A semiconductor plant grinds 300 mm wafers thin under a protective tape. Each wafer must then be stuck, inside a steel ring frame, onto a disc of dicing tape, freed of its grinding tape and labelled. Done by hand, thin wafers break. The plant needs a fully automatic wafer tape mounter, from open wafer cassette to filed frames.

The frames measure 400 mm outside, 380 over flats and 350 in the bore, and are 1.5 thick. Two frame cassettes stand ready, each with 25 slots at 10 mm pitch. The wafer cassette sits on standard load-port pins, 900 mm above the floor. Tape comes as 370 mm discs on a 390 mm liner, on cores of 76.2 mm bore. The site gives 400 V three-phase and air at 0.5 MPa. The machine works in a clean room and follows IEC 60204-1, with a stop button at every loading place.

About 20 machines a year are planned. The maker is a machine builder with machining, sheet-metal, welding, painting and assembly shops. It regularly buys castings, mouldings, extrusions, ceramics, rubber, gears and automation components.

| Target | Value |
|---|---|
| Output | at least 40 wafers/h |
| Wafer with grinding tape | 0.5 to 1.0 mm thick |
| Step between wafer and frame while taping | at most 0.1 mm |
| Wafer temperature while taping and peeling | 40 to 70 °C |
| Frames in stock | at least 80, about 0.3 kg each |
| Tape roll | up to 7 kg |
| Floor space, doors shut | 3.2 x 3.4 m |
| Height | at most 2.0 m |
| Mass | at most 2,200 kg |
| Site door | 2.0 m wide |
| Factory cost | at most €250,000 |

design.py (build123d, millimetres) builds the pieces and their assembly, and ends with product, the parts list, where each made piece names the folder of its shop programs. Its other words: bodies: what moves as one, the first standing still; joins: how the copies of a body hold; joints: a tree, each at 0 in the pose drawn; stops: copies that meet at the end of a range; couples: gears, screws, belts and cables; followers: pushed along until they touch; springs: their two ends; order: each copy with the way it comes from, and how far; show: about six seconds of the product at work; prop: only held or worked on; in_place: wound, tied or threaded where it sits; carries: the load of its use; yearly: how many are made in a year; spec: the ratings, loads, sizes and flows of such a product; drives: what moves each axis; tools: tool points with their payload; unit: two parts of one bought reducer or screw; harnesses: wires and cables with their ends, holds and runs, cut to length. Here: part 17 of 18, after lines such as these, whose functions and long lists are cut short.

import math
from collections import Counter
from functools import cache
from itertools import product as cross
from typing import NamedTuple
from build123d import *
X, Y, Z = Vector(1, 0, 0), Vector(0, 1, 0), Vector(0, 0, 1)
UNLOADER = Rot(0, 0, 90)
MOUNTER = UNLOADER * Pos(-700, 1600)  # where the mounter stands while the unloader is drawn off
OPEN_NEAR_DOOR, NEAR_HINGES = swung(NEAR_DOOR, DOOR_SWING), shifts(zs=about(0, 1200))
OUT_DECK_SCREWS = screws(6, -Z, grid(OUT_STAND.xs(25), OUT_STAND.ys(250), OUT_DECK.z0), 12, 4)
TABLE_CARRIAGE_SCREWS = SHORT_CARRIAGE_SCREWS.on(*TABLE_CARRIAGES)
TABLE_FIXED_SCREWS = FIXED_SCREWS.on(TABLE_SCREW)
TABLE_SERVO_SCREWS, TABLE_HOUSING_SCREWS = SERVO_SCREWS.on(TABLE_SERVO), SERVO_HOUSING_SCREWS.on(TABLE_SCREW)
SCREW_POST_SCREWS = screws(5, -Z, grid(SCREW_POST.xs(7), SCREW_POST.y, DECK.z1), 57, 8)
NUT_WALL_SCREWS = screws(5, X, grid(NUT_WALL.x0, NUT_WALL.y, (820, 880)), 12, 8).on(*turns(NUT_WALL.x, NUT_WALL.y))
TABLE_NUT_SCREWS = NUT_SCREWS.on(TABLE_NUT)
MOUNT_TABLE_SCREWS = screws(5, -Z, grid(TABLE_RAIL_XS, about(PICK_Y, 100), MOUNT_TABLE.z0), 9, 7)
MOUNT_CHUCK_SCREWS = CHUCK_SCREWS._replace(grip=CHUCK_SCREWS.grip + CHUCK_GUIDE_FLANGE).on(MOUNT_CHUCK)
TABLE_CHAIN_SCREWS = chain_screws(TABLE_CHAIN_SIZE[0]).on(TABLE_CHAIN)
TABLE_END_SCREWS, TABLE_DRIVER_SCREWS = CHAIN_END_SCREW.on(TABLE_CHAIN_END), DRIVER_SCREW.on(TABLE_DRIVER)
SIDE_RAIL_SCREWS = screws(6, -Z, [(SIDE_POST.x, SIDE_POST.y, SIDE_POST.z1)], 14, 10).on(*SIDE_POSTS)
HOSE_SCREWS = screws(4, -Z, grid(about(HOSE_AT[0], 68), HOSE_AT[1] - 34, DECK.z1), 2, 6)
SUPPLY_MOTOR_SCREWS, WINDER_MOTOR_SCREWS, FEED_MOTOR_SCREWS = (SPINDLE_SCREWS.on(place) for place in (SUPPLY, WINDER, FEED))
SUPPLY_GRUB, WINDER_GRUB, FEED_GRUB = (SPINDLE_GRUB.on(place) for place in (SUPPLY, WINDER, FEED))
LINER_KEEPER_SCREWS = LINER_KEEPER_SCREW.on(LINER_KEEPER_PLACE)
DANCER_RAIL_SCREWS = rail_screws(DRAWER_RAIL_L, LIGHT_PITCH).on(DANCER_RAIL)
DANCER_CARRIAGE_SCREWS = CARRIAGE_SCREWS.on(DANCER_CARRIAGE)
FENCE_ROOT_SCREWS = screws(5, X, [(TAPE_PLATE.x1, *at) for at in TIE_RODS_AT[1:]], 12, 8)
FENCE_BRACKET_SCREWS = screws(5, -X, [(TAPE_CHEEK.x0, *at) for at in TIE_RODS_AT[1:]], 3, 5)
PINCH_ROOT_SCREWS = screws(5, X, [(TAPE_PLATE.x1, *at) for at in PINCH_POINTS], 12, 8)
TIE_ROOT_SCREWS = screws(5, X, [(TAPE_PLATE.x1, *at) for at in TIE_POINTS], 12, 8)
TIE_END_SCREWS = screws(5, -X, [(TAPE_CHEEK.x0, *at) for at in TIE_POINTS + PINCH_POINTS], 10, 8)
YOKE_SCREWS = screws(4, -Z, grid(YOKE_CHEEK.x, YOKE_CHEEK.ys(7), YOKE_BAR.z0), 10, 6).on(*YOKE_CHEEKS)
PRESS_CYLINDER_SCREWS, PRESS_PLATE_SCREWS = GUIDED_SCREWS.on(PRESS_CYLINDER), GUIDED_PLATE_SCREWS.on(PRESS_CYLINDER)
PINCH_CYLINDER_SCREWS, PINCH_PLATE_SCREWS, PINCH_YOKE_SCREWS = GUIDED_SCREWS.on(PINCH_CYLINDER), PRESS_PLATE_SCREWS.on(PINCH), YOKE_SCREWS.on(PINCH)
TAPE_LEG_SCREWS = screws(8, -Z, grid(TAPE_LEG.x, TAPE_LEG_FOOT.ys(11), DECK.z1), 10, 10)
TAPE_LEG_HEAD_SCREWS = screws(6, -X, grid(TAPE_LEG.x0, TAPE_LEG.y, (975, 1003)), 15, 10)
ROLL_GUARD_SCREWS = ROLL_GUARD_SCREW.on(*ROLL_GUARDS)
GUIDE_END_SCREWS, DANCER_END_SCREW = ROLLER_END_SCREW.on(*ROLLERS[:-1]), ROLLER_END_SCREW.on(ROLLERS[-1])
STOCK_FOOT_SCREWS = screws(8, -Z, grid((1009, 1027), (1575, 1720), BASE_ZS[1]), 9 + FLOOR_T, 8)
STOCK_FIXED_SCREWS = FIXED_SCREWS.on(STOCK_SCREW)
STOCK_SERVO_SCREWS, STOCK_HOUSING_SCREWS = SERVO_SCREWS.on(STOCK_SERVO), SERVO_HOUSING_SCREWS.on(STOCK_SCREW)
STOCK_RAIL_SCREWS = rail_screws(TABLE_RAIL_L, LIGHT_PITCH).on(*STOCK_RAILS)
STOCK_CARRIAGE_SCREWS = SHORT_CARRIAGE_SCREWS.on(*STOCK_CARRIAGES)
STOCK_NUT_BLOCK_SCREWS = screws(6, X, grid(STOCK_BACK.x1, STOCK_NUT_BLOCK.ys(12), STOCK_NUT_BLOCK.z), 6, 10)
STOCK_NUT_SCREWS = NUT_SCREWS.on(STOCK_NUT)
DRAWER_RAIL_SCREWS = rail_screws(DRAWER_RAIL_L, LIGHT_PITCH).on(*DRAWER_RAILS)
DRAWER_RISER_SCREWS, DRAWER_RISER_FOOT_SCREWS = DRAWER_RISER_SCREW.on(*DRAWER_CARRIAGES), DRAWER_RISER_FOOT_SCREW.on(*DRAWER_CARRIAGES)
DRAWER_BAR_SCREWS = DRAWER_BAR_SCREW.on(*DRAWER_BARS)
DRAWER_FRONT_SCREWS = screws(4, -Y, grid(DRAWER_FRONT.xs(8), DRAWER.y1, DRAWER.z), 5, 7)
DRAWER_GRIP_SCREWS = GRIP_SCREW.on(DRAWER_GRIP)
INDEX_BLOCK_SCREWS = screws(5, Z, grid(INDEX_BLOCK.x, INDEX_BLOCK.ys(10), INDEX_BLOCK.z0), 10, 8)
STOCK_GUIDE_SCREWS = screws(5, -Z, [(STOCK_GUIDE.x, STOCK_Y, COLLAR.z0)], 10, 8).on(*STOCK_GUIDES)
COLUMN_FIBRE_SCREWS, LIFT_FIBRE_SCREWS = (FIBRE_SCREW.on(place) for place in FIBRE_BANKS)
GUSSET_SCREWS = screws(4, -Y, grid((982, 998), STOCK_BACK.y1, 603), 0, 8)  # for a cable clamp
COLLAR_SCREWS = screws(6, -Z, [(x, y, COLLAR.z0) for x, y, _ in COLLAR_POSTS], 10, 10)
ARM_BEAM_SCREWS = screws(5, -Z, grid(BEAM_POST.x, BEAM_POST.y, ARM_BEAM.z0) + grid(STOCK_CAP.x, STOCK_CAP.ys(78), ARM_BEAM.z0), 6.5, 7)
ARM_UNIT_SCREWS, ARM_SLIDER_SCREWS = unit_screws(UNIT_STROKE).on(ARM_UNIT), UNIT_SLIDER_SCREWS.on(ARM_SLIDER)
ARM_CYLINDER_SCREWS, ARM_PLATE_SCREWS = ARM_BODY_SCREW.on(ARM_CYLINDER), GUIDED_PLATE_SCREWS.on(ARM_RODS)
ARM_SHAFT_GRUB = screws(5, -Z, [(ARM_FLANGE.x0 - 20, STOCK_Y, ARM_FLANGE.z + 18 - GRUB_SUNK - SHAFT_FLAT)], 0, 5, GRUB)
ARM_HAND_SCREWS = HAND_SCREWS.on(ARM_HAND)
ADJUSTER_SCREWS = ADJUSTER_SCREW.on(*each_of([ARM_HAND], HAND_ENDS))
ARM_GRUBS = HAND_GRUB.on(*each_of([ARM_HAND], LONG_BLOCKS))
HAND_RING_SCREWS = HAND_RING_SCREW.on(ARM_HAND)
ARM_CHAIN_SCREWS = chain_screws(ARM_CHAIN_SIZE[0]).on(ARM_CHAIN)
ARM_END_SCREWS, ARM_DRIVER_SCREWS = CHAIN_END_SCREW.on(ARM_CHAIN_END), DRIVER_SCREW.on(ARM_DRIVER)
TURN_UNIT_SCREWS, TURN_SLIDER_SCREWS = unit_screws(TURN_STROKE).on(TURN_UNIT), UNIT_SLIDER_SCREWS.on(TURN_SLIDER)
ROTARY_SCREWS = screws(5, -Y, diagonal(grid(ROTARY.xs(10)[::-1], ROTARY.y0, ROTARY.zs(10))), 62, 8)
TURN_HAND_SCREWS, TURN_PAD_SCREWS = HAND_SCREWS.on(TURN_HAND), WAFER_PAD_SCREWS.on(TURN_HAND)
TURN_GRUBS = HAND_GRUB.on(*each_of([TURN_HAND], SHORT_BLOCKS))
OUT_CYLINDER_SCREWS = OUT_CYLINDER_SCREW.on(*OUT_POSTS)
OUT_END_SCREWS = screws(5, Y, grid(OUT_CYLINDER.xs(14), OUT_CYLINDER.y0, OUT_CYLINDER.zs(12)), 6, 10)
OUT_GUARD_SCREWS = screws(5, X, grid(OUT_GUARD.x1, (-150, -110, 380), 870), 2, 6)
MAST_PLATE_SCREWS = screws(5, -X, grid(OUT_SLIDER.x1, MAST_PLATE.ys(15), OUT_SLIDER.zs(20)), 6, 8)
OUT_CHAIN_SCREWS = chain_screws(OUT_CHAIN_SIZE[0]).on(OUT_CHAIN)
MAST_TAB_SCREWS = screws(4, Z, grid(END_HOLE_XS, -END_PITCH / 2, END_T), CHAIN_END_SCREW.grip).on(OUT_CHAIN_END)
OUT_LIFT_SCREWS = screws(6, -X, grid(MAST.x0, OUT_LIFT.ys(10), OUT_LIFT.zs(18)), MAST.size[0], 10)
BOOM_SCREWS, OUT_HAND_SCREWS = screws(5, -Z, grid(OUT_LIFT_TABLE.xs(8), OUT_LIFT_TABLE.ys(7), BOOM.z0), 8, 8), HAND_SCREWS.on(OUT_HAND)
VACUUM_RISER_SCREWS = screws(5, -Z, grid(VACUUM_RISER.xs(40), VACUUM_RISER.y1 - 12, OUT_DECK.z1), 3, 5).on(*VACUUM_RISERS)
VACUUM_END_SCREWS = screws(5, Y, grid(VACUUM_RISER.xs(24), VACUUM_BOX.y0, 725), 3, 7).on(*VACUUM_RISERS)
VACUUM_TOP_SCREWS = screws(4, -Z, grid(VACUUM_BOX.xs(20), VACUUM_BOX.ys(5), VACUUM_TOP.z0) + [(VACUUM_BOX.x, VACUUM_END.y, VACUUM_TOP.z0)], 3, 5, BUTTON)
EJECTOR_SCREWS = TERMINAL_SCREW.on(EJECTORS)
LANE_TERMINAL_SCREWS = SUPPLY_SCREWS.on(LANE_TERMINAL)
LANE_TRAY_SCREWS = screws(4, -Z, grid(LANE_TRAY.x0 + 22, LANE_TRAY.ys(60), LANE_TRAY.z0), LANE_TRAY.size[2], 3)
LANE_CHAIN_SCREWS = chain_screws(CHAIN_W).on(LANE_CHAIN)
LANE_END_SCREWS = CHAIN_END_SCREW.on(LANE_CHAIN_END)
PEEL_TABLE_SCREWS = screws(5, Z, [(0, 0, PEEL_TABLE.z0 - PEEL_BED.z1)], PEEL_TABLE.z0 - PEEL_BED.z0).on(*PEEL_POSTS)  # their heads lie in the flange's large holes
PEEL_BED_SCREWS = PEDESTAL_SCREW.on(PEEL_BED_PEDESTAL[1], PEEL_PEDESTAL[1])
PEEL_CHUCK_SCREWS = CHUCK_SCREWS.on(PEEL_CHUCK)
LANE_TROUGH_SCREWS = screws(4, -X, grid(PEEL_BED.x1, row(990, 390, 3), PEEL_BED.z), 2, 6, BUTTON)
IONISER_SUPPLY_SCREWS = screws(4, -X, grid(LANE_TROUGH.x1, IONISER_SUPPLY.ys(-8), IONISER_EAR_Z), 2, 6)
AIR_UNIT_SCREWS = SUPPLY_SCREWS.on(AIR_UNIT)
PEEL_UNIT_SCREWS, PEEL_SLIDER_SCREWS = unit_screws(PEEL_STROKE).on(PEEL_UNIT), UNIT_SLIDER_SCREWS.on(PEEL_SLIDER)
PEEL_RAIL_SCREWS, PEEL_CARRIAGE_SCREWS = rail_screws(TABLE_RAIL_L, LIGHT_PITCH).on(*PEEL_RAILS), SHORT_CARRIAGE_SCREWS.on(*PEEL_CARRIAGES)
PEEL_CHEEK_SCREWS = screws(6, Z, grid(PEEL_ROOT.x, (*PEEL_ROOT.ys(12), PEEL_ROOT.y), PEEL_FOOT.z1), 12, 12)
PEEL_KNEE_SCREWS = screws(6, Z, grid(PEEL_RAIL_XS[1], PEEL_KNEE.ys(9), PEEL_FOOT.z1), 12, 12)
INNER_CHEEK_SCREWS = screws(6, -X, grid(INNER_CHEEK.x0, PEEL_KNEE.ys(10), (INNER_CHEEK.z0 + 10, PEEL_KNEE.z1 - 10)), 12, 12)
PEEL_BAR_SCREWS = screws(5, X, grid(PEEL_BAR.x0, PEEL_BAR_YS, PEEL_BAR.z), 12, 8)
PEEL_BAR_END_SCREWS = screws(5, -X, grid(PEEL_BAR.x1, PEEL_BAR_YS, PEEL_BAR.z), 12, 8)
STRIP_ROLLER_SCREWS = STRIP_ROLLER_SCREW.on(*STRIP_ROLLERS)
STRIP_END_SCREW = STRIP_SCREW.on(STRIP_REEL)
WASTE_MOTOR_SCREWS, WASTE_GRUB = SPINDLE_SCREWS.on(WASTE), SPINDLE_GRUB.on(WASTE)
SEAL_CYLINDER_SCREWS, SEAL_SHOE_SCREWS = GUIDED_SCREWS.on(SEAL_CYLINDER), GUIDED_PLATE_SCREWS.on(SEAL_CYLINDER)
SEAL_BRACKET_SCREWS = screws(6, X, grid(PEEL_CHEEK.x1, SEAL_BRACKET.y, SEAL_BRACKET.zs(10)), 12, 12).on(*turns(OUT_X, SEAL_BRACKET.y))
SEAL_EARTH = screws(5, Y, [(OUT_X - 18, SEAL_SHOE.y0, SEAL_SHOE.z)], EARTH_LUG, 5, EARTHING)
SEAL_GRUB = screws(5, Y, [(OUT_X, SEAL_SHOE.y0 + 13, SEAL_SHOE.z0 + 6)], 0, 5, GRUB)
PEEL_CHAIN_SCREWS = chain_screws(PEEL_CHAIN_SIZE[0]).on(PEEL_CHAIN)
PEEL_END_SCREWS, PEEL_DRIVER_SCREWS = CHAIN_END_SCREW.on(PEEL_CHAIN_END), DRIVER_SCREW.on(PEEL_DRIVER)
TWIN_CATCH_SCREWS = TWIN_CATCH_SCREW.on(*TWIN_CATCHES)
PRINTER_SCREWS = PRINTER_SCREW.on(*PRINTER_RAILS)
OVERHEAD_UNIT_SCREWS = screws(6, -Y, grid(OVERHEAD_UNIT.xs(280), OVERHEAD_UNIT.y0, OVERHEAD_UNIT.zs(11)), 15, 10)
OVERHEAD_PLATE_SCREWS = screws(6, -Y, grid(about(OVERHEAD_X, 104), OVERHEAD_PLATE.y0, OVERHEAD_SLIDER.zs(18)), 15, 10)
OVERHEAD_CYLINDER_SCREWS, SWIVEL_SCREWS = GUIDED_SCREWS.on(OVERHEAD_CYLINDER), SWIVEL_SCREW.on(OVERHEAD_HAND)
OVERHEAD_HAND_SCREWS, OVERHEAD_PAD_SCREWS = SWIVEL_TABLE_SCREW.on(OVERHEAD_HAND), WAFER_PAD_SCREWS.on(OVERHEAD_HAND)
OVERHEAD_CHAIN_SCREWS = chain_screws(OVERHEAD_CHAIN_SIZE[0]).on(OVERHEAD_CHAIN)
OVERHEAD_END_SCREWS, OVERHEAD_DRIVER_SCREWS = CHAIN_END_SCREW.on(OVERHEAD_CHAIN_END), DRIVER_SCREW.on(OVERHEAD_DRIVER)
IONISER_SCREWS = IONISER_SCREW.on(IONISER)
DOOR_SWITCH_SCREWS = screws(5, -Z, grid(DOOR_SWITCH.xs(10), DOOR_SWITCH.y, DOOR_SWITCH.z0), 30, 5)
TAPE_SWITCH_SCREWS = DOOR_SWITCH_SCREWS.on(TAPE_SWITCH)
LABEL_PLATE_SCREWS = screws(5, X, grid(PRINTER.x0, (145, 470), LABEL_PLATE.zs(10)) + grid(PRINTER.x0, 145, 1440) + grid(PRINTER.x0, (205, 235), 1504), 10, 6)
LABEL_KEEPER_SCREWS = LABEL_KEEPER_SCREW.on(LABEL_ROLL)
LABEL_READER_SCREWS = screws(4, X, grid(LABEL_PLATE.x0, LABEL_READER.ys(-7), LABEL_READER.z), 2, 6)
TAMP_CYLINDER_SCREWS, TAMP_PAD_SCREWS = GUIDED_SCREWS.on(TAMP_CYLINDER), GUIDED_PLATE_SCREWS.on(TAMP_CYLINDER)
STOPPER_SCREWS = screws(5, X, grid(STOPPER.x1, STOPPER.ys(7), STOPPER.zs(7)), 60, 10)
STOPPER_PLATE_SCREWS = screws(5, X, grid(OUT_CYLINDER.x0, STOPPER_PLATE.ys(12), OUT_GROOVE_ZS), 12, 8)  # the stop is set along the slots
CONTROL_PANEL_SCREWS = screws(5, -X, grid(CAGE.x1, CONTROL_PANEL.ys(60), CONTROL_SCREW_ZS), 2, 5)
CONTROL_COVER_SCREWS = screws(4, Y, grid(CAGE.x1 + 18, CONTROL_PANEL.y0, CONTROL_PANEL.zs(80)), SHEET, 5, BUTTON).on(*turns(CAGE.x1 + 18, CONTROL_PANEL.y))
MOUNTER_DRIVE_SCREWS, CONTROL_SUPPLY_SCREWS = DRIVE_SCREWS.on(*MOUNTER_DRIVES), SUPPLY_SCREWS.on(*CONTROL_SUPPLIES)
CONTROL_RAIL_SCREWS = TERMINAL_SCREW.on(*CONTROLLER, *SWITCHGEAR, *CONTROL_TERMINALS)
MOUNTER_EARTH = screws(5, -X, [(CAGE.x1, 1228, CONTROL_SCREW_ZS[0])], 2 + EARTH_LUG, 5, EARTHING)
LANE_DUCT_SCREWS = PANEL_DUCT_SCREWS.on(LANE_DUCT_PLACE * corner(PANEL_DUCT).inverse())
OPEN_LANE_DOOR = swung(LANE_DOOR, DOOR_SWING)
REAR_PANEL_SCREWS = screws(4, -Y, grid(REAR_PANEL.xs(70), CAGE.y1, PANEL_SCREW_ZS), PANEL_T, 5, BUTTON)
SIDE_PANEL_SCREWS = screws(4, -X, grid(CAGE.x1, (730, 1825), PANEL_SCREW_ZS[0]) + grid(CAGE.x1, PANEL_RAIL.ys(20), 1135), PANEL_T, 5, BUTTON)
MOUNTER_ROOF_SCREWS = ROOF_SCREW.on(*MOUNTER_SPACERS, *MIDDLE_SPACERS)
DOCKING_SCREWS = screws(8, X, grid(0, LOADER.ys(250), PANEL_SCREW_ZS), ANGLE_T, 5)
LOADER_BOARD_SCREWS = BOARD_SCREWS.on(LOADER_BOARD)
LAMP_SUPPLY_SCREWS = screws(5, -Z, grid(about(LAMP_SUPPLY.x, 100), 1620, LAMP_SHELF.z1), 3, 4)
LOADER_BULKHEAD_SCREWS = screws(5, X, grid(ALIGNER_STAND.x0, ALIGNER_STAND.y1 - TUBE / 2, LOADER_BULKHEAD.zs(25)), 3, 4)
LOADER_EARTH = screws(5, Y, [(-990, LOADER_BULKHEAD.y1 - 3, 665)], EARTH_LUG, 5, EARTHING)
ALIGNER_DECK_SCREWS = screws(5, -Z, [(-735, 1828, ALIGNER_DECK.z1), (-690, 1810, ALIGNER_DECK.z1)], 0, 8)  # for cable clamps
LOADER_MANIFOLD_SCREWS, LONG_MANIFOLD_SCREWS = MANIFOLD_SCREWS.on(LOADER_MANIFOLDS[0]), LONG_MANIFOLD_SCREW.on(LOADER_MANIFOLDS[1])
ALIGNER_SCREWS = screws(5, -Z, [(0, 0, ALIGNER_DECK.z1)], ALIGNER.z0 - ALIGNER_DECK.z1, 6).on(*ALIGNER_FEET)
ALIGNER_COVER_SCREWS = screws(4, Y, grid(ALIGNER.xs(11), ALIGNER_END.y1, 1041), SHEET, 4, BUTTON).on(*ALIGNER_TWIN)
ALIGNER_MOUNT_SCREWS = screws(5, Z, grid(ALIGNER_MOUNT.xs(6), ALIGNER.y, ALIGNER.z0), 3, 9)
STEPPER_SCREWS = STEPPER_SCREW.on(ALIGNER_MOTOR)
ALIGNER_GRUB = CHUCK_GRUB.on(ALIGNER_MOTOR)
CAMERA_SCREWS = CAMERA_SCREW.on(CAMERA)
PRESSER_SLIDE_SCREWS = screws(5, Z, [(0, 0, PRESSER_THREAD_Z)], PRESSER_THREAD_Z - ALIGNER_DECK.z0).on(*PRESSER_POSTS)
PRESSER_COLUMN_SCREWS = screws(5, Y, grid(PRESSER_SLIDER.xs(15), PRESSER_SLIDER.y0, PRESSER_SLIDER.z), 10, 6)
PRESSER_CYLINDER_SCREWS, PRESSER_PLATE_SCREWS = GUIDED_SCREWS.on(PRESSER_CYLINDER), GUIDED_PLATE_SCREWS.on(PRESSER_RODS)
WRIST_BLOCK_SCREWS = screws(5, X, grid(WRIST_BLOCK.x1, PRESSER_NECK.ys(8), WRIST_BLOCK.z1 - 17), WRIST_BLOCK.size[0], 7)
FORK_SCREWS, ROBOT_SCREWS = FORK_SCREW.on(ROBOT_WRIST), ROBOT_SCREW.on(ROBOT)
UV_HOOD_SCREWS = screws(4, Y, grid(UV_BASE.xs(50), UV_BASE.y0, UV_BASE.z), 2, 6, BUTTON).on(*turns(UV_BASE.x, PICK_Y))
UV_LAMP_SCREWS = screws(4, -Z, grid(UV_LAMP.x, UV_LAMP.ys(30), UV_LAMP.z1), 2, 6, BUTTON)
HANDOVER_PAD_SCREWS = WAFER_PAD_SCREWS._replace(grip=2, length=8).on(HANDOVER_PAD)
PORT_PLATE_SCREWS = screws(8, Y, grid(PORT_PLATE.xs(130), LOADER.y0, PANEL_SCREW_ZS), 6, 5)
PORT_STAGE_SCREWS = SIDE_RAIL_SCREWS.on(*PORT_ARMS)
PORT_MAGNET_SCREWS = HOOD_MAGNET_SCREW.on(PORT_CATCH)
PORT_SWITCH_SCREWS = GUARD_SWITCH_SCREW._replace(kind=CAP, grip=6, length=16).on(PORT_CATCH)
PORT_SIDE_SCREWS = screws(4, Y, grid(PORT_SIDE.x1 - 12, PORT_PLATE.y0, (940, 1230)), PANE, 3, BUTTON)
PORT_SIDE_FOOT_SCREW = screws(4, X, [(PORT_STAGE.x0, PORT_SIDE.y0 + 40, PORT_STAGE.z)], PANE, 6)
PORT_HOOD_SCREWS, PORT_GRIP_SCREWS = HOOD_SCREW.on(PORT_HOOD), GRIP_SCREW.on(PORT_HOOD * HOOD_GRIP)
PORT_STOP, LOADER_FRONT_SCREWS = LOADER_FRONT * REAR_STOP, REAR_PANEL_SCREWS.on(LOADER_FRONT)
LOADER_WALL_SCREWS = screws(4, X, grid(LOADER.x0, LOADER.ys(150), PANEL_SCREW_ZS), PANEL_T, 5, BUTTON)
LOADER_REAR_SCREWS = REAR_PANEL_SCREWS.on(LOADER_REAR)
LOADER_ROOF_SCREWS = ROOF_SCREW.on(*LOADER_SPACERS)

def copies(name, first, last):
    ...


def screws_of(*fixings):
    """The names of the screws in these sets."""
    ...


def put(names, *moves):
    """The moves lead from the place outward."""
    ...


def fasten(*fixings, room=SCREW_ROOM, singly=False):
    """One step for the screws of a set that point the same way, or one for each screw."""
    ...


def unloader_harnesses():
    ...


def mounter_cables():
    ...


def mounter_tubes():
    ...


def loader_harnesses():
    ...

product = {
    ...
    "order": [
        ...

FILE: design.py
        {"group": "table drive", "steps": [
            put(["Servo housing-1"]),
            put(["Fixed support-2", "Fixed support rings-2"], -40 * X),
            *fasten(TABLE_FIXED_SCREWS),
            {"group": "table screw", "steps": [
                put(["Ball screw-2", "Ball nut-2"]),
                put(["Nut wall-1"], -110 * X),
                *fasten(TABLE_NUT_SCREWS),
            ]},
            put(["@table screw"], -80 * X),
            put(["Screw lock nut-2"], 80 * X),
            put(["Coupling-1"], 70 * X),
            put(["Table servo-1", "Servo shaft-1"], 50 * X),
            *fasten(TABLE_SERVO_SCREWS),
        ]},
        put(["@table drive"], -900 * X),
        *fasten(TABLE_HOUSING_SCREWS),
        {"group": "screw post", "steps": [
            put(["Screw post-1"]),
            put(["End bearing outer-2", "End bearing inner-2"], 30 * X),
        ]},
        put(["@screw post"], -120 * X),
        *fasten(SCREW_POST_SCREWS),
        put(copies("Stop buffer", 3, 4), 40 * Z),
        put(["Table chain-1"], 20 * Y, 240 * Z, 250 * Y),
        put(["Wide chain end-2"], -70 * X),
        *fasten(TABLE_CHAIN_SCREWS, room=40),
        {"group": "table saddles", "steps": [
            put(copies("Table saddle", 1, 2)),
            put(["Chain driver-1"], 30 * Y),
            *fasten(TABLE_DRIVER_SCREWS),
            put(["Mount table-1"], 20 * Z),
            *fasten(MOUNT_TABLE_SCREWS),
            put(copies("Chuck spring", 1, 3), 60 * Z),
            put(["Chuck insulator-1"], 60 * Z),
            put(["Chuck heater-1"], 50 * Z),
            put(["Chuck body-1"], 50 * Z),
            put(["Chuck disc-1"], 30 * Z),
            put(copies("Chuck guide", 1, 3), -30 * Z),
            *fasten(MOUNT_CHUCK_SCREWS),
            put(copies("Frame pin", 1, 2), 30 * Z),
        ]},
        put(["@table saddles"], 8 * Z, 1360 * X),
        *fasten(TABLE_END_SCREWS),
        *fasten(TABLE_CARRIAGE_SCREWS, room=40),
        *fasten(NUT_WALL_SCREWS),
        put(copies("Roller shaft", 1, 5), 470 * Y),
        {"group": "pinch head", "steps": [
            put(["Press beam-2"]),
            put(["Short cylinder-4", "Short cylinder rods-4"], 30 * X),
            *fasten(PINCH_CYLINDER_SCREWS),
            put(["Yoke bar-2"], -20 * Z),
            *fasten(PINCH_PLATE_SCREWS),
            {"group": "pinch roller", "steps": [
                put(["Press roller core-2"]),
                put(["Roller bearing inner-16", "Roller bearing outer-16"], -30 * Y),
                put(["Roller bearing inner-17", "Roller bearing outer-17"], 30 * Y),
                put(["Yoke cheek-3"], -30 * Y),
                put(["Yoke cheek-4"], 30 * Y),
            ]},
            put(["@pinch roller"], -30 * Z),
            *fasten(PINCH_YOKE_SCREWS),
        ]},
        put(["@pinch head"], 1 * Z, 540 * Y),
        *fasten(PINCH_ROOT_SCREWS),
        put(["Drawer rail-3"], -20 * Y, 40 * X, -560 * Y),
        *fasten(DANCER_RAIL_SCREWS),
        put(["Rail carriage-3"], 380 * Z),
        put(["Dancer block-1"], -40 * Y, 370 * Z),
        *fasten(DANCER_CARRIAGE_SCREWS),
        put(["Roller shaft-6"], 470 * Y),
        {"group": "first guide", "steps": [
            put(["Guide roller-1"]),
            put(["Roller bearing outer-1", "Roller bearing inner-1"], -30 * Y),
            put(["Roller bearing outer-2", "Roller bearing inner-2"], 30 * Y),
        ]},
        put(["@first guide"], 440 * Y),
        {"group": "second guide", "steps": [
            put(["Guide roller-2"]),
            put(["Roller bearing outer-3", "Roller bearing inner-3"], -30 * Y),
            put(["Roller bearing outer-4", "Roller bearing inner-4"], 30 * Y),
        ]},
        put(["@second guide"], 430 * Y),
        {"group": "third guide", "steps": [
            put(["Guide roller-3"]),
            put(["Roller bearing outer-5", "Roller bearing inner-5"], -30 * Y),
            put(["Roller bearing outer-6", "Roller bearing inner-6"], 30 * Y),
        ]},
        put(["@third guide"], 430 * Y),
        {"group": "front guide", "steps": [
            put(["Guide roller-4"]),
            put(["Roller bearing outer-7", "Roller bearing inner-7"], -30 * Y),
            put(["Roller bearing outer-8", "Roller bearing inner-8"], 30 * Y),
        ]},
        put(["@front guide"], 430 * Y),
        {"group": "loop guide", "steps": [
            put(["Guide roller-5"]),
            put(["Roller bearing outer-9", "Roller bearing inner-9"], -30 * Y),
            put(["Roller bearing outer-10", "Roller bearing inner-10"], 30 * Y),
        ]},
        put(["@loop guide"], 430 * Y),
        {"group": "dancer roller", "steps": [
            put(["Guide roller-6"]),
            put(["Roller bearing outer-11", "Roller bearing inner-11"], -30 * Y),
            put(["Roller bearing outer-12", "Roller bearing inner-12"], 30 * Y),
        ]},
        put(["@dancer roller"], 440 * Y),
        *fasten(DANCER_END_SCREW, GUIDE_END_SCREWS),
        put(["Roller shaft-7"], 470 * Y),
        {"group": "liner guide", "steps": [
            put(["Liner roller-1"]),
            put(["Roller bearing outer-18", "Roller bearing inner-18"], -30 * Y),
            put(["Roller bearing outer-19", "Roller bearing inner-19"], 30 * Y),
        ]},
        put(["@liner guide"], 430 * Y),
        put(["Liner keeper-1"], 20 * Y),
        *fasten(LINER_KEEPER_SCREWS),
        put(["Peel plate-1"], 460 * Y),
        {"group": "press head", "steps": [
            put(["Press beam-1"]),
            put(["Photo sensor-3"], -60 * X),
            put(["Short cylinder-1", "Short cylinder rods-1"], 30 * X),
            *fasten(PRESS_CYLINDER_SCREWS),
            put(["Yoke bar-1"], -20 * Z),
            *fasten(PRESS_PLATE_SCREWS),
            {"group": "press roller", "steps": [
                put(["Press roller core-1"]),
                put(["Press roller sleeve-1"], 430 * Y),
                put(["Roller bearing inner-13", "Roller bearing outer-13"], -30 * Y),
                put(["Roller bearing inner-14", "Roller bearing outer-14"], 30 * Y),
                put(["Yoke cheek-1"], -30 * Y),
                put(["Yoke cheek-2"], 30 * Y),
            ]},
            put(["@press roller"], -30 * Z),
            *fasten(YOKE_SCREWS),
        ]},
        put(["@press head"], 540 * Y),
        put(["Tie bar-1", *copies("Tie rod", 1, 3)], 540 * Y),
        *fasten(TIE_ROOT_SCREWS, FENCE_ROOT_SCREWS, room=60),
        {"group": "supply spindle drive", "steps": [
            put(["Spindle housing-1"]),
            put(["Spindle bearing outer-1", "Spindle bearing inner-1"], 40 * Y),
            put(["Reel spindle-1"], 100 * Y),
            put(["Spindle bearing outer-2", "Spindle bearing inner-2"], -60 * Y),
        ]},
        put(["@supply spindle drive"], -485 * Y, 70 * X, -560 * Y),
        put(["Gear motor-1", "Gear motor shaft-1"], -50 * Y, 70 * X, -500 * Y),
        *fasten(SUPPLY_GRUB),
        *fasten(SUPPLY_MOTOR_SCREWS, room=100),
        put(["Core chuck-1"], 480 * Y),
        put(["Core chuck-2"], 100 * Y),
        {"group": "winder spindle drive", "steps": [
            put(["Spindle housing-2"]),
            put(["Spindle bearing outer-3", "Spindle bearing inner-3"], 40 * Y),
            put(["Reel spindle-2"], 100 * Y),
            put(["Spindle bearing outer-4", "Spindle bearing inner-4"], -60 * Y),
            put(["Torque motor-1", "Gear motor shaft-2"], -50 * Y),
            *fasten(WINDER_GRUB),
        ]},
        put(["@winder spindle drive"], -580 * Y),
        *fasten(WINDER_MOTOR_SCREWS),
        {"group": "feed roller drive", "steps": [
            put(["Spindle housing-3"]),
            put(["Spindle bearing outer-5", "Spindle bearing inner-5"], 40 * Y),
            put(["Reel spindle-3"], 100 * Y),
            put(["Spindle bearing outer-6", "Spindle bearing inner-6"], -60 * Y),
            put(["Gear motor-2", "Gear motor shaft-3"], -50 * Y),
            *fasten(FEED_GRUB),
        ]},
        put(["@feed roller drive"], -580 * Y),
        *fasten(FEED_MOTOR_SCREWS),
        put(["Feed roller sleeve-1"], 450 * Y),
        put(["Roller bearing inner-15", "Roller bearing outer-15"], 30 * Y),
        put(["Tape cheek-1"], 28 * Y, 810 * Z),
        *fasten(TIE_END_SCREWS),
        put(["Tape leg-1"], 8 * Y, 420 * Z),
        *fasten(TAPE_LEG_SCREWS),
        *fasten(TAPE_LEG_HEAD_SCREWS),
        put(["Roll guard-1", "Roll guard-2"], 460 * Y),
        *fasten(ROLL_GUARD_SCREWS),

        put(["Fence bracket-1"], 60 * Y),
        *fasten(FENCE_BRACKET_SCREWS),
        put(["Side guard rail-1"], 60 * Y),
        *fasten(SIDE_RAIL_SCREWS),
        {"group": "stocker", "steps": [
            {"group": "stocker column", "steps": [
                put(["Stock foot-1"]),
                put(copies("Stock column", 1, 2), 20 * Z),
                put(["Stock cap-1"], 20 * Z),
                put(["Stock tie-1"], 30 * Y),
            ]},
            put(["@stocker column"]),
            put(copies("Table rail", 5, 6), -30 * Y),
            *fasten(STOCK_RAIL_SCREWS),
            put(copies("Short carriage", 5, 8), 450 * Z),
            put(["End bearing outer-3", "End bearing inner-3"], 30 * Z),
            {"group": "stock drive", "steps": [
                put(["Servo housing-2"]),
                put(["Fixed support-3", "Fixed support rings-3"], 40 * Z),
                *fasten(STOCK_FIXED_SCREWS),
                {"group": "stock screw", "steps": [
                    put(["Stock screw-1", "Ball nut-3"]),
                    put(["Stock nut block-1"], 460 * Z),
                    *fasten(STOCK_NUT_SCREWS),
                ]},
                put(["@stock screw"], 80 * Z),
                put(["Screw lock nut-3"], -80 * Z),
                put(["Coupling-2"], -70 * Z),
                put(["Stock servo-1", "Servo shaft-2"], -50 * Z),
                *fasten(STOCK_SERVO_SCREWS),
            ]},
            put(["@stock drive"], -40 * Z, -150 * Y),
            *fasten(STOCK_HOUSING_SCREWS),
            put(copies("Stop buffer", 5, 6), -30 * Y),
            {"group": "stock bracket", "steps": [
                put(["Stock back plate-1"]),
                put(copies("Stock gusset", 1, 2), -30 * Y),
                put(["Stock shelf-1"], 20 * Z),
            ]},
            put(["@stock bracket"], -30 * Y),
            *fasten(STOCK_CARRIAGE_SCREWS, STOCK_NUT_BLOCK_SCREWS),
            put(["Fibre amplifier-1"], -20 * X),
            *fasten(COLUMN_FIBRE_SCREWS),
            put(["Fibre amplifier-2"], -20 * X),
            *fasten(LIFT_FIBRE_SCREWS, GUSSET_SCREWS),
            put(["Index block-1"], 20 * Z),
            *fasten(INDEX_BLOCK_SCREWS),
            {"group": "stock drawer", "steps": [
                put(["Drawer plate-1"]),
                put(copies("Drawer rail", 1, 2), -20 * Z),
                *fasten(DRAWER_RAIL_SCREWS),
                put(copies("Rail carriage", 4, 5), -110 * X),
                put(copies("Stop buffer", 7, 9), -30 * Z),
                put(copies("Drawer riser", 1, 2), -20 * Z),
                *fasten(DRAWER_RISER_SCREWS),
                put(copies("Drawer bar", 1, 3), 260 * Z),
                *fasten(DRAWER_BAR_SCREWS),
                put(["Drawer front-1"], -30 * X),
                *fasten(DRAWER_FRONT_SCREWS),
                put(["Bow handle-3"], -30 * X),
                *fasten(DRAWER_GRIP_SCREWS),
            ]},
            put(["@stock drawer"], 290 * Z),
            *fasten(DRAWER_RISER_FOOT_SCREWS),
            put(["Index plunger-1", "Index knob-1"], 40 * Z),
        ]},
        put(["@stocker"], 100 * Z, 570 * Y),
        *fasten(STOCK_FOOT_SCREWS, room=60),
        {"group": "stock collar", "steps": [
            put(["Stock collar-1"]),
            put(["Photo sensor-4"], -40 * Y),
            put(copies("Stock guide", 1, 3), -20 * Z),
            *fasten(STOCK_GUIDE_SCREWS),
        ]},
        put(["@stock collar"], 40 * Z, -540 * Y),
        *fasten(COLLAR_SCREWS),
        put(["Ring frame-1"], 250 * Z, -420 * X),
        put(["Arm beam-1"], 100 * Z, -640 * Y),
        *fasten(ARM_BEAM_SCREWS),
        put(["Arm unit-1", "Unit slider-1"], -1020 * X),
        *fasten(ARM_UNIT_SCREWS),
        put(["Panel duct-2"], -94 * Z, 90 * Y),
        *fasten(LANE_DUCT_SCREWS, room=60),
        {"group": "frame arm", "steps": [
            put(["Arm adapter-1"]),
            put(["Chain driver-2"], 30 * Y),
            *fasten(ARM_DRIVER_SCREWS),
            put(["Short cylinder rods-5", "Arm cylinder-1"], 20 * Z),
            *fasten(ARM_PLATE_SCREWS),
            put(["Arm flange-1"], -40 * Y),
            *fasten(ARM_CYLINDER_SCREWS),
        ]},
        put(["@frame arm"], 170 * Y),
        *fasten(ARM_SLIDER_SCREWS, room=10),
        put(["Arm shaft-1"], -60 * Y),
        *fasten(ARM_SHAFT_GRUB),
        put(["Shaft collar-1"], -300 * Y),
        {"group": "frame hand", "steps": [
            put(["Hand spine-1"]),
            put(copies("Cup bracket", 1, 2), 20 * Z),
            put(copies("Hand knob", 1, 2), 40 * Z),
            *fasten(ADJUSTER_SCREWS),
            put(copies("Suction cup", 1, 4), -40 * Z),
            put(["Frame hand carrier-1"], 20 * Z),
            *fasten(ARM_HAND_SCREWS),
            put(["Hand ring-1"], -50 * Z),
            *fasten(HAND_RING_SCREWS),
        ]},
        put(["@frame hand"], -390 * Y),
        *fasten(ARM_GRUBS),
        put(["Shaft collar-2"], -40 * Y),
        put(["Arm chain-1"], 70 * Y),
        put(["Chain end-2"], -70 * X),
        *fasten(ARM_CHAIN_SCREWS, ARM_END_SCREWS),
        put(["Turnover unit-1", "Unit slider-2"], -90 * Y),
        *fasten(TURN_UNIT_SCREWS),
        put(["Turnover plate-1"], -90 * Y),
        *fasten(TURN_SLIDER_SCREWS),
        put(["Rotary actuator-1", "Rotary hub-1"], -120 * Y),
        *fasten(ROTARY_SCREWS),
        {"group": "turnover hand", "steps": [
            put(["Hand spine-2"]),
            put(copies("Cup bracket", 3, 4), 20 * Z),
            put(copies("Hand knob", 3, 4), 40 * Z),
            put(copies("Suction cup", 5, 8), -40 * Z),
            {"group": "wafer pad 1", "steps": [put(["Wafer pad-1"]), put(["Pad lip-1"], -20 * Z)]},
            put(["@wafer pad 1"], -20 * Z),
            put(["Turnover hand carrier-1"], 20 * Z),
            *fasten(TURN_PAD_SCREWS, TURN_HAND_SCREWS),
            put(["Turnover shaft-1"], -190 * Y),
            *fasten(TURN_GRUBS),
        ]},
        put(["@turnover hand"], 40 * Y, 100 * Z, -1030 * X),
        {"group": "outfeed deck", "steps": [
            put(["Outfeed deck-1"]),
            put(copies("Outfeed post", 1, 2), 20 * Z),
            put(["Peel bed pedestal-2"], 20 * Z),
            put(["Peel bed pedestal-1"], 20 * Z),
            put(copies("Pedestal flange", 1, 2), 20 * Z),
        ]},
        put(["@outfeed deck"], -58 * Y, 1620 * X),
        *fasten(OUT_DECK_SCREWS),
        put(["Air service unit-1"], 920 * Z),
        *fasten(AIR_UNIT_SCREWS),
        {"group": "vacuum box", "steps": [
            put(["Vacuum box top-1"]),
            put(["Ejector bank-1"], -260 * Y),
            *fasten(EJECTOR_SCREWS),
            put(copies("Vacuum box end", 1, 2), -260 * Y),
            *fasten(VACUUM_TOP_SCREWS),
            put(["Vacuum box riser-1"], 70 * X),
            put(["Vacuum box riser-2"], -60 * X),
            *fasten(VACUUM_END_SCREWS),
        ]},
        put(["@vacuum box"], 40 * Z, -380 * Y),
        *fasten(VACUUM_RISER_SCREWS),
        put(["Remote terminal-1"], 20 * Z),
        put(["Stand pad-3"], 30 * Z),
        *fasten(LANE_TERMINAL_SCREWS, LANE_TRAY_SCREWS),
        {"group": "peel table", "steps": [
            put(["Peel table-1"]),
            put(["Chuck insulator-2"], 60 * Z),
            put(["Chuck heater-2"], 50 * Z),
            put(["Chuck body-2"], 50 * Z),
            put(["Chuck disc-2"], 30 * Z),
            *fasten(PEEL_CHUCK_SCREWS),
        ]},
        put(["Outfeed cylinder-1", "Outfeed slider-1"], 1610 * X),
        *fasten(OUT_CYLINDER_SCREWS),
        put(["Outfeed chain-1"], 1230 * X),
        put(["Chain end-3"], 70 * X),
        *fasten(OUT_CHAIN_SCREWS, room=40),
        put(["Outfeed end plate-1"], 70 * X),
        put(["Outfeed guard-1"], -2090 * X),
        *fasten(OUT_END_SCREWS, OUT_GUARD_SCREWS),
        put(copies("Throttle elbow", 1, 2), 70 * X),
        {"group": "label stop", "steps": [
            put(["Stopper plate-1"]),
            put(["Stopper cylinder-1", "Stopper rod-1"], -40 * Y),
            *fasten(STOPPER_SCREWS),
        ]},
        put(["@label stop"], 60 * X, -200 * Y),
        *fasten(STOPPER_PLATE_SCREWS),
        {"group": "outfeed mast", "steps": [
            put(["Mast-1"]),
            put(["Mast plate-1"], -20 * Z),
            put(["Shock absorber-3", "Absorber rod-3"], 100 * X),
            put(["Lift slide-1", "Lift slide table-1"], -30 * Y),
            *fasten(OUT_LIFT_SCREWS),
        ]},
        put(["@outfeed mast"], 1010 * Z),
        *fasten(MAST_PLATE_SCREWS, MAST_TAB_SCREWS),
        {"group": "outfeed hand", "steps": [
            put(["Hand spine-3"]),
            put(copies("Cup bracket", 5, 6), 20 * Z),
            put(copies("Hand knob", 5, 6), 40 * Z),
            put(copies("Suction cup", 9, 12), -40 * Z),
            put(["Outfeed boom-1"], 50 * Z),
            *fasten(OUT_HAND_SCREWS),
        ]},
        put(["@outfeed hand"], 790 * X),
        *fasten(BOOM_SCREWS),
        {"group": "peel bed", "steps": [
            put(["Peel bed-1"]),
            put(["Table rail-3", *copies("Short carriage", 9, 10)], 40 * Z),
            put(["Table rail-4", *copies("Short carriage", 11, 12)], 40 * Z),
            put(["Arm unit-2", "Unit slider-3"], 60 * Z),
            *fasten(PEEL_RAIL_SCREWS, PEEL_UNIT_SCREWS),
        ]},
        put(["@peel bed"], 10 * Z, -60 * Y, -1000 * X),
        *[put([screw], -40 * Z, side * 40 * Y) for screw, side in zip(screws_of(PEEL_BED_SCREWS), (1, -1, -1, 1, -1, 1))],
        put(copies("Peel table post", 1, 3), 100 * Z),
        put(["@peel table"], 40 * Z, -330 * Y),
        *[put([screw], -130 * Z, side * 100 * X) for screw, side in zip(screws_of(PEEL_TABLE_SCREWS), (-1, -1, 1))],
        put(["Lane trough-1"], 30 * Y, 15 * Z, -1100 * X),
        *fasten(LANE_TROUGH_SCREWS),
        put(["Ioniser supply-1"], 20 * Z, -540 * X),
        *fasten(IONISER_SUPPLY_SCREWS, room=150),
        {"group": "peel head", "steps": [
            put(["Peel cheek-1"]),
            put(["Peel foot-1"], -20 * Z),
            put(["Peel bar-1"], 40 * Y),
            *fasten(PEEL_BAR_SCREWS),
            put(copies("Strip roller shaft", 1, 2), 40 * Y),
            put(copies("Strip roller", 1, 2), 340 * Y),
            *fasten(STRIP_ROLLER_SCREWS),
            put(["Chain driver-3"], 30 * Y),
            *fasten(PEEL_DRIVER_SCREWS),
            put(["Strip reel shaft-1"], 40 * Y),
            put(["Seal bracket-1"], 350 * Y),
            put(["Peel knee-1"], 200 * Z),
            put(["Chain end-6"], -40 * Z),
            *fasten(LANE_END_SCREWS),
            *fasten(PEEL_CHEEK_SCREWS, PEEL_KNEE_SCREWS),
            fasten(SEAL_BRACKET_SCREWS)[0],
            put(["Chuck spring-4"], 90 * Y),
            put(["Strip reel-1"], 90 * Y),
            *fasten(STRIP_END_SCREW),
            put(["Short cylinder-2", "Short cylinder rods-2"], 70 * X),
            *fasten(SEAL_CYLINDER_SCREWS),
            put(["Seal insulator-1"], -70 * Z),
            {"group": "seal shoe", "steps": [put(["Seal shoe-1"]), put(["Seal thermostat-1"], 20 * X)]},
            put(["@seal shoe"], -60 * Z),
            put(["Seal heater-1"], 210 * Y),
            *fasten(SEAL_SHOE_SCREWS, SEAL_GRUB, SEAL_EARTH),
            {"group": "waste spool drive", "steps": [
                put(["Spindle housing-4"]),
                put(["Spindle bearing outer-7", "Spindle bearing inner-7"], 40 * Y),
            ]},
            put(["@waste spool drive"], -30 * Y),
            put(["Waste spool-1"], 280 * Y),
            put(["Spindle bearing outer-8", "Spindle bearing inner-8"], -60 * Y),
            put(["Torque motor-2", "Gear motor shaft-4"], -50 * Y),
            *fasten(WASTE_MOTOR_SCREWS),
            *fasten(WASTE_GRUB),
            put(["Inner peel cheek-1"], 40 * Y),
            *fasten(INNER_CHEEK_SCREWS, PEEL_BAR_END_SCREWS),
            fasten(SEAL_BRACKET_SCREWS)[1],
        ]},
        put(["@peel head"], 110 * Z, -700 * Y),
        *fasten(PEEL_CARRIAGE_SCREWS, room=150),
        *fasten(PEEL_SLIDER_SCREWS),
        put(["Peel chain-1"], -400 * X),
        put(["Lane chain-1"], 1900 * X),
        *fasten(LANE_CHAIN_SCREWS),
        put(["Photo sensor-5"], -40 * X),
        put(["Chain end-4"], 70 * X),
        *fasten(PEEL_CHAIN_SCREWS),
        put(screws_of(PEEL_END_SCREWS), -60 * Z, 100 * Y),
        {"group": "overhead transfer", "steps": [
            put(["Overhead unit-1", "Overhead slider-1"]),
            put(["Overhead plate-1"], -20 * X),
            *fasten(OVERHEAD_PLATE_SCREWS),
            put(["Long cylinder-1", "Long cylinder rods-1"], -30 * X),
            *fasten(OVERHEAD_CYLINDER_SCREWS),
            {"group": "overhead hand", "steps": [
                put(["Hand spine-4"]),
                put(copies("Cup bracket", 7, 8), 20 * Z),
                put(copies("Hand knob", 7, 8), 40 * Z),
                put(copies("Suction cup", 13, 16), -40 * Z),
                put(["Swivel unit-1", "Swivel table-1"], 20 * Z),
                *fasten(OVERHEAD_HAND_SCREWS),
            ]},
            put(["@overhead hand"], -20 * Z),
            *[put([screw], -50 * Z, side * 150 * Y) for screw, side in zip(screws_of(SWIVEL_SCREWS), (-1, 1))],
            {"group": "wafer pad 2", "steps": [put(["Wafer pad-2"]), put(["Pad lip-2"], -20 * Z)]},
            put(["@wafer pad 2"], -40 * Z),
            *fasten(OVERHEAD_PAD_SCREWS, singly=True),
            put(["Overhead chain-1"], 100 * Z),
            put(["Chain end-5"], 70 * Y),
            *fasten(OVERHEAD_CHAIN_SCREWS),
            put(["Chain driver-4"], 30 * Z),
            *fasten(OVERHEAD_DRIVER_SCREWS, OVERHEAD_END_SCREWS),
        ]},
        put(["@overhead transfer"], -20 * X, -6 * Z, -480 * X, 1490 * Y),
        *fasten(OVERHEAD_UNIT_SCREWS),
        put(["Ioniser-1"], -460 * X),
        *fasten(IONISER_SCREWS),
        put(["Door switch-1"], -60 * X),
        put(["Door switch-2"], 760 * Z),
        put(copies("Twin catch", 1, 2), -30 * Z, 220 * X),
        *fasten(TWIN_CATCH_SCREWS, DOOR_SWITCH_SCREWS, room=60),
        *fasten(TAPE_SWITCH_SCREWS),
        {"group": "label printer", "steps": [
            put(["Label printer-1", *copies("Rewind shaft", 1, 3)]),
            {"group": "label plate", "steps": [put(["Label plate-1"]), put(["Label edge-1"], -30 * Y)]},
            put(["@label plate"], -30 * Y),
            *fasten(LABEL_PLATE_SCREWS),
            put(copies("Label guide pin", 1, 5), -160 * Y),
            put(copies("Label collar", 1, 3), -110 * Y),
            put(["Label collar-4"], -70 * Y),
            put(copies("Label spindle", 1, 3), -180 * Y),
            put(["Label roll shaft-1"], -40 * Y),
            put(["Label sleeve-1"], -100 * Y),
            put(["Label keeper-1"], -20 * Y),
            *fasten(LABEL_KEEPER_SCREWS),
            put(["Label reader-1"], -160 * Y),
            *fasten(LABEL_READER_SCREWS),
            put(["Short cylinder-3", "Short cylinder rods-3"], -160 * Y),
            *fasten(TAMP_CYLINDER_SCREWS),
            put(["Label pad-1"], -40 * Z),
            *fasten(TAMP_PAD_SCREWS),
        ]},
        put(["@label printer"], -40 * Z, 110 * Y, 620 * X),
        *fasten(PRINTER_SCREWS),
        put(["Exhaust hose-1"], 92 * X, -20 * Z, 340 * X),
        *fasten(HOSE_SCREWS),
        put(["Control panel-1"], 60 * Y),
        *fasten(CONTROL_PANEL_SCREWS),
        put(copies("Triple servo drive", 1, 2), 160 * Y),
        put(copies("Power supply", 3, 4), 80 * Y),
        put(copies("Terminal row", 2, 3), 50 * Y),
        put(["Controller-1"], 50 * Y),
        put(["Switchgear-1"], 50 * Y),
        *fasten(MOUNTER_DRIVE_SCREWS, CONTROL_SUPPLY_SCREWS, CONTROL_RAIL_SCREWS, MOUNTER_EARTH),
        put(["Door magnet-1", "Door magnet-4"], -45 * Y),
        put(["Door magnet-2", "Door magnet-8"], 45 * Y),
        put(["Door magnet-3", "Door magnet-5"], -45 * X),
        {"group": "side door", "steps": [
            put(["Upper door-1"]),
            put(["Door pull-3"], -40 * Y),
            put(["Door pane-1"], 50 * Y),
        ]},
        put(["@side door"], -60 * Y),
        {"group": "side lower door", "steps": [
            put(["Lower door-1"]),
            put(["Door pull-4"], -40 * Y),
        ]},
        put(["@side lower door"], -60 * Y),
        {"group": "stock door", "steps": [
            put(["Upper door-2"]),
            put(["Door key-2"], -80 * Y),
            put(["Door pull-6"], 40 * Y),
            put(["Door pane-3"], -50 * Y),
        ]},
        put(["@stock door"], -30 * X),
        {"group": "stock lower door", "steps": [
            put(["Lower door-2"]),
            put(["Door pull-7"], 40 * Y),
        ]},
        put(["@stock lower door"], -740 * X),
        {"group": "rear panel", "steps": [
            put(["Rear panel-1"]),
            put(["Stop button-2"], -60 * X),
            put(["Stop button nut-2"], 60 * X),
        ]},
        put(["@rear panel"], -60 * X),
        *fasten(REAR_PANEL_SCREWS),
        {"group": "control cover", "steps": [
            put(["Control cover-1"]),
            put(["Cable seal-1"], 20 * Z),
            put(["Control cover cap-1"], 20 * X),
            put(["Control cover cap-2"], -20 * X),
        ]},
        put(["@control cover"], 260 * Y),
        put(["Isolator handle-1"], 220 * Y),
        *fasten(CONTROL_COVER_SCREWS),
        {"group": "tape door", "steps": [
            put(["Tape door-1"]),
            put(["Door key-1"], 120 * X),
            put(["Door pull-5"], -40 * X),
            put(["Door pane-2"], 50 * X),
        ]},
        put(["@tape door"], 170 * Y),
        {"group": "lane door", "steps": [
            put(["Lane door-1"]),
            put(["Door pull-10", "Stop button-4"], Plane(MOUNTER * OPEN_LANE_DOOR).y_dir * 60),
            put(["Stop button nut-4"], Plane(MOUNTER * OPEN_LANE_DOOR).y_dir * -60),
        ]},
        put(["@lane door"], Plane(MOUNTER * OPEN_LANE_DOOR).x_dir * 100),
        put(copies("Roof spacer", 5, 11), 20 * Z),
        put(["Mounter roof-1"], 70 * Z),
        *fasten(MOUNTER_ROOF_SCREWS),
        {"group": "wafer loader", "steps": [
            {"group": "loader frame", "steps": [
                put(copies("Loader base side", 1, 2)),
                put(copies("Mounter bearer", 8, 12), 80 * Z),
                put(copies("Foot pad", 11, 14), -80 * Z),
                put(["Loader floor-1"], 20 * Z),
                put(["Robot bed-1"], 20 * Z),
                put(copies("Aligner stand leg", 1, 8), 20 * Z),
                put(["Lamp chamber base-1"], 20 * Z),
                put(copies("Aligner stand cross rail", 1, 2), 70 * Z),
                put(["Aligner stand cross rail-3", "Aligner stand cross rail-5"], 70 * Z),
                put(["Aligner stand cross rail-4"], -70 * Y),
                put(["Aligner stand cross rail-6"], 80 * Y),
                put(["Lamp shelf-1"], 440 * Y),
                put(["Aligner deck-1"], 20 * Z),
                put(copies("Corner post", 8, 11), 840 * Z),
                put(["Loader sill-1"], 80 * X),
                put(["Loader sill-2"], -80 * X),
                put(["Loader sill-5"], 80 * Y),
                put(["Loader sill-6"], -80 * Y),
                put(["Mullion-3"], 20 * Z),
                put(["Mullion-4"], -70 * Y),
                put(copies("Loader sill", 3, 4), 70 * Z),
                put(copies("Loader sill", 7, 8), 70 * Z),
                put(["Roof rail-4"], -100 * Z, 1170 * Y),
                put([*copies("Hinge leaf", 13, 14), *copies("Hinge eye", 19, 20)], -20 * X),
                put([*copies("Hinge leaf", 15, 16), *copies("Hinge eye", 21, 22)], -30 * X),
                put(copies("Levelling foot", 11, 14), -80 * Z),
            ]},
            put(["@loader frame"]),
            put(["Lamp supply-1"], 280 * Y),
            *fasten(LAMP_SUPPLY_SCREWS),
            put(["Interface board-2"], 40 * Z, 300 * Y),
            *fasten(LOADER_BOARD_SCREWS),
            put(["Loader bulkhead-1"], -110 * X),
            *fasten(LOADER_BULKHEAD_SCREWS, LOADER_EARTH),
            put(copies("Bulkhead union", 6, 10), -60 * X),
            put([*copies("Signal socket", 1, 2), *copies("Supply socket", 1, 2)], -60 * X),
            put(["Tube coupler-1", *copies("Tie mount", 1, 2)], 60 * Z),
            *fasten(ALIGNER_DECK_SCREWS),
            put(["Valve manifold-4"], 830 * Z),
            put(["Long valve manifold-1"], 200 * Z, -600 * X),
            *fasten(LOADER_MANIFOLD_SCREWS, LONG_MANIFOLD_SCREWS),
            put(copies("Aligner pillar", 1, 4), 830 * Z),
            put(["Aligner plate-1"], 210 * Y),
            put(copies("Aligner spacer", 1, 4), 760 * Z),
            {"group": "aligner motor", "steps": [
                put(["Aligner mount-1"]),
                put(["Aligner motor-1", "Aligner motor shaft-1"], -170 * Z),
                *fasten(STEPPER_SCREWS),
                put(["Aligner base-1"], -40 * Z),
                *fasten(ALIGNER_MOUNT_SCREWS),
            ]},
            put(["@aligner motor"], 220 * Y),
            *fasten(ALIGNER_SCREWS),
            {"group": "aligner cover", "steps": [
                put(["Aligner cover-1"]),
                put(["Aligner cover end-1"], 20 * X),
                put(["Aligner cover end-2"], -20 * X),
            ]},
            put(["@aligner cover"], 250 * Z, 20 * X),
            *fasten(ALIGNER_COVER_SCREWS),
            put(["Aligner chuck-1"], 40 * Z, 160 * Y),
            *fasten(ALIGNER_GRUB),
            put(copies("Aligner pillar", 5, 8), 830 * Z),
            put(["Presser slide-1", "Presser slider-1"], 700 * Z),
            *fasten(PRESSER_SLIDE_SCREWS),
            {"group": "presser", "steps": [
                put(["Presser column-1"]),
                put(["Presser cylinder-1", "Presser rods-1"], -70 * X),
                *fasten(PRESSER_CYLINDER_SCREWS),
                put(["Presser housing-1"], 90 * Z),
                *fasten(PRESSER_PLATE_SCREWS, room=60),
                put(["Wrist block-1"], -30 * Y),
                *fasten(WRIST_BLOCK_SCREWS),
                put(["Stop buffer-10"], -30 * Z),
            ]},
            put(["@presser"], 40 * Z, -640 * X),
            *fasten(PRESSER_COLUMN_SCREWS),
            {"group": "lamp chamber", "steps": [
                put(["Lamp chamber hood-1"]),
                put(["Lamp chamber front-1"], -20 * Y),
                put(["Ultraviolet lamp-1"], -300 * Z),
                {"group": "wafer pad 3", "steps": [put(["Wafer pad-3"]), put(["Pad lip-3"], 20 * Z)]},
                put(["@wafer pad 3"], 20 * Z),
                *fasten(UV_LAMP_SCREWS, HANDOVER_PAD_SCREWS),
            ]},
            put(["@lamp chamber"], 840 * Z),
            *fasten(UV_HOOD_SCREWS),
            put(["Robot body-1", "Robot column-1", "Robot upper arm-1", "Robot forearm-1", "Robot wrist-1"], 20 * Z),
            *[put([screw], 200 * Z, way) for screw, way in zip(screws_of(ROBOT_SCREWS), (900 * X, -500 * Y, 900 * X))],
            {"group": "wafer fork", "steps": [put(["Wafer fork-1"]), put(["Fork cover-1"], -10 * Z)]},
            put(["@wafer fork"], 20 * Z),
            *fasten(FORK_SCREWS),
            put(["Wafer-1"], 30 * Z),
            put(["Edge camera-1"], -460 * X),
            *fasten(CAMERA_SCREWS),
            {"group": "cassette port", "steps": [
                put(["Port plate-1"]),
                put([*copies("Hood hinge leaf", 5, 6), *copies("Hinge eye", 17, 18)], 20 * X),
                put(["Hood stile-3"], -480 * Y),
                put(copies("Side guard rail", 2, 3), 80 * X),
                put(["Port stage-1"], 370 * X),
                *fasten(PORT_STAGE_SCREWS),
                put(copies("Coupling pin", 1, 3), 30 * Z),
                put(["Proximity sensor-7"], -50 * X),
                put(["Proximity sensor-8"], -50 * Z),
                put(["Port side-1"], -60 * Y),
                *fasten(PORT_SIDE_SCREWS, PORT_SIDE_FOOT_SCREW),
                {"group": "port hood", "steps": [
                    put(["Port hood-1"]),
                    put(["Hood top-3"], 20 * Z),
                    put(["Hood magnet-3"], 20 * Z),
                    put(["Bow handle-4"], 20 * X),
                    *fasten(PORT_GRIP_SCREWS, PORT_MAGNET_SCREWS),
                ]},
                put(["@port hood"], 440 * X),
                put(screws_of(PORT_HOOD_SCREWS), -70 * Y, -120 * X),
            ]},
            put(["@cassette port"], 30 * X),
            *fasten(PORT_PLATE_SCREWS),
        ]},
        put(["@wafer loader"], -340 * Y),
        put([screws_of(DOCKING_SCREWS)[0]], -40 * Y, 40 * Z, 1230 * Y),
        put([screws_of(DOCKING_SCREWS)[1]], -100 * Y, 60 * Z),
        put([screws_of(DOCKING_SCREWS)[2]], -100 * Y, 1630 * Z),
        put([screws_of(DOCKING_SCREWS)[3]], -100 * Y, 60 * Z),
        {"group": "side panel", "steps": [put(["Side panel-1"]), put(["Cable hood-1"], 30 * Y)]},
        put(["@side panel"], 300 * Y),
        *fasten(SIDE_PANEL_SCREWS),
        put(["Transformer box-1"], 20 * Y),
        put(["Loader wall-1"], -30 * Y),
        {"group": "loader rear panel", "steps": [
            put(["Rear panel-2"]),
            put(["Stop button-3"], -60 * X),
            put(["Stop button nut-3"], 60 * X),
        ]},
        put(["@loader rear panel"], -90 * X),
        *fasten(LOADER_WALL_SCREWS, LOADER_REAR_SCREWS),
        put(["Rear panel-3"], 30 * X),
        *fasten(LOADER_FRONT_SCREWS),
        put(["Stop button-5"], 60 * X, 450 * Z),
        put(["Stop button nut-5"], -70 * X, 450 * Z),
        put(["Guard switch-3"], 20 * Z, 500 * X),
        *fasten(PORT_SWITCH_SCREWS),

        put(copies("Door magnet", 6, 7), -45 * X),
        {"group": "loader door", "steps": [
            put(["Upper door-3"]),
            put(["Door pull-8"], -40 * Y),
            put(["Door pane-4"], 50 * Y),
        ]},
        put(["@loader door"], -30 * X),
        {"group": "loader lower door", "steps": [
            put(["Lower door-3"]),
            put(["Door pull-9"], -40 * Y),
        ]},
        put(["@loader lower door"], -740 * X),
        put(copies("Roof spacer", 12, 15), 20 * Z),
        put(["Loader roof-1"], 70 * Z),
        *fasten(LOADER_ROOF_SCREWS),
        {"group": "near door", "steps": [put(["Unloader door-2"]), put(copies("Door pull", 11, 12), Plane(UNLOADER * OPEN_NEAR_DOOR).y_dir * 40)]},
        put(["@near door"], Plane(UNLOADER * OPEN_NEAR_DOOR).x_dir * 100),
    ],
    "harnesses": unloader_harnesses() + mounter_cables() + mounter_tubes() + loader_harnesses(),
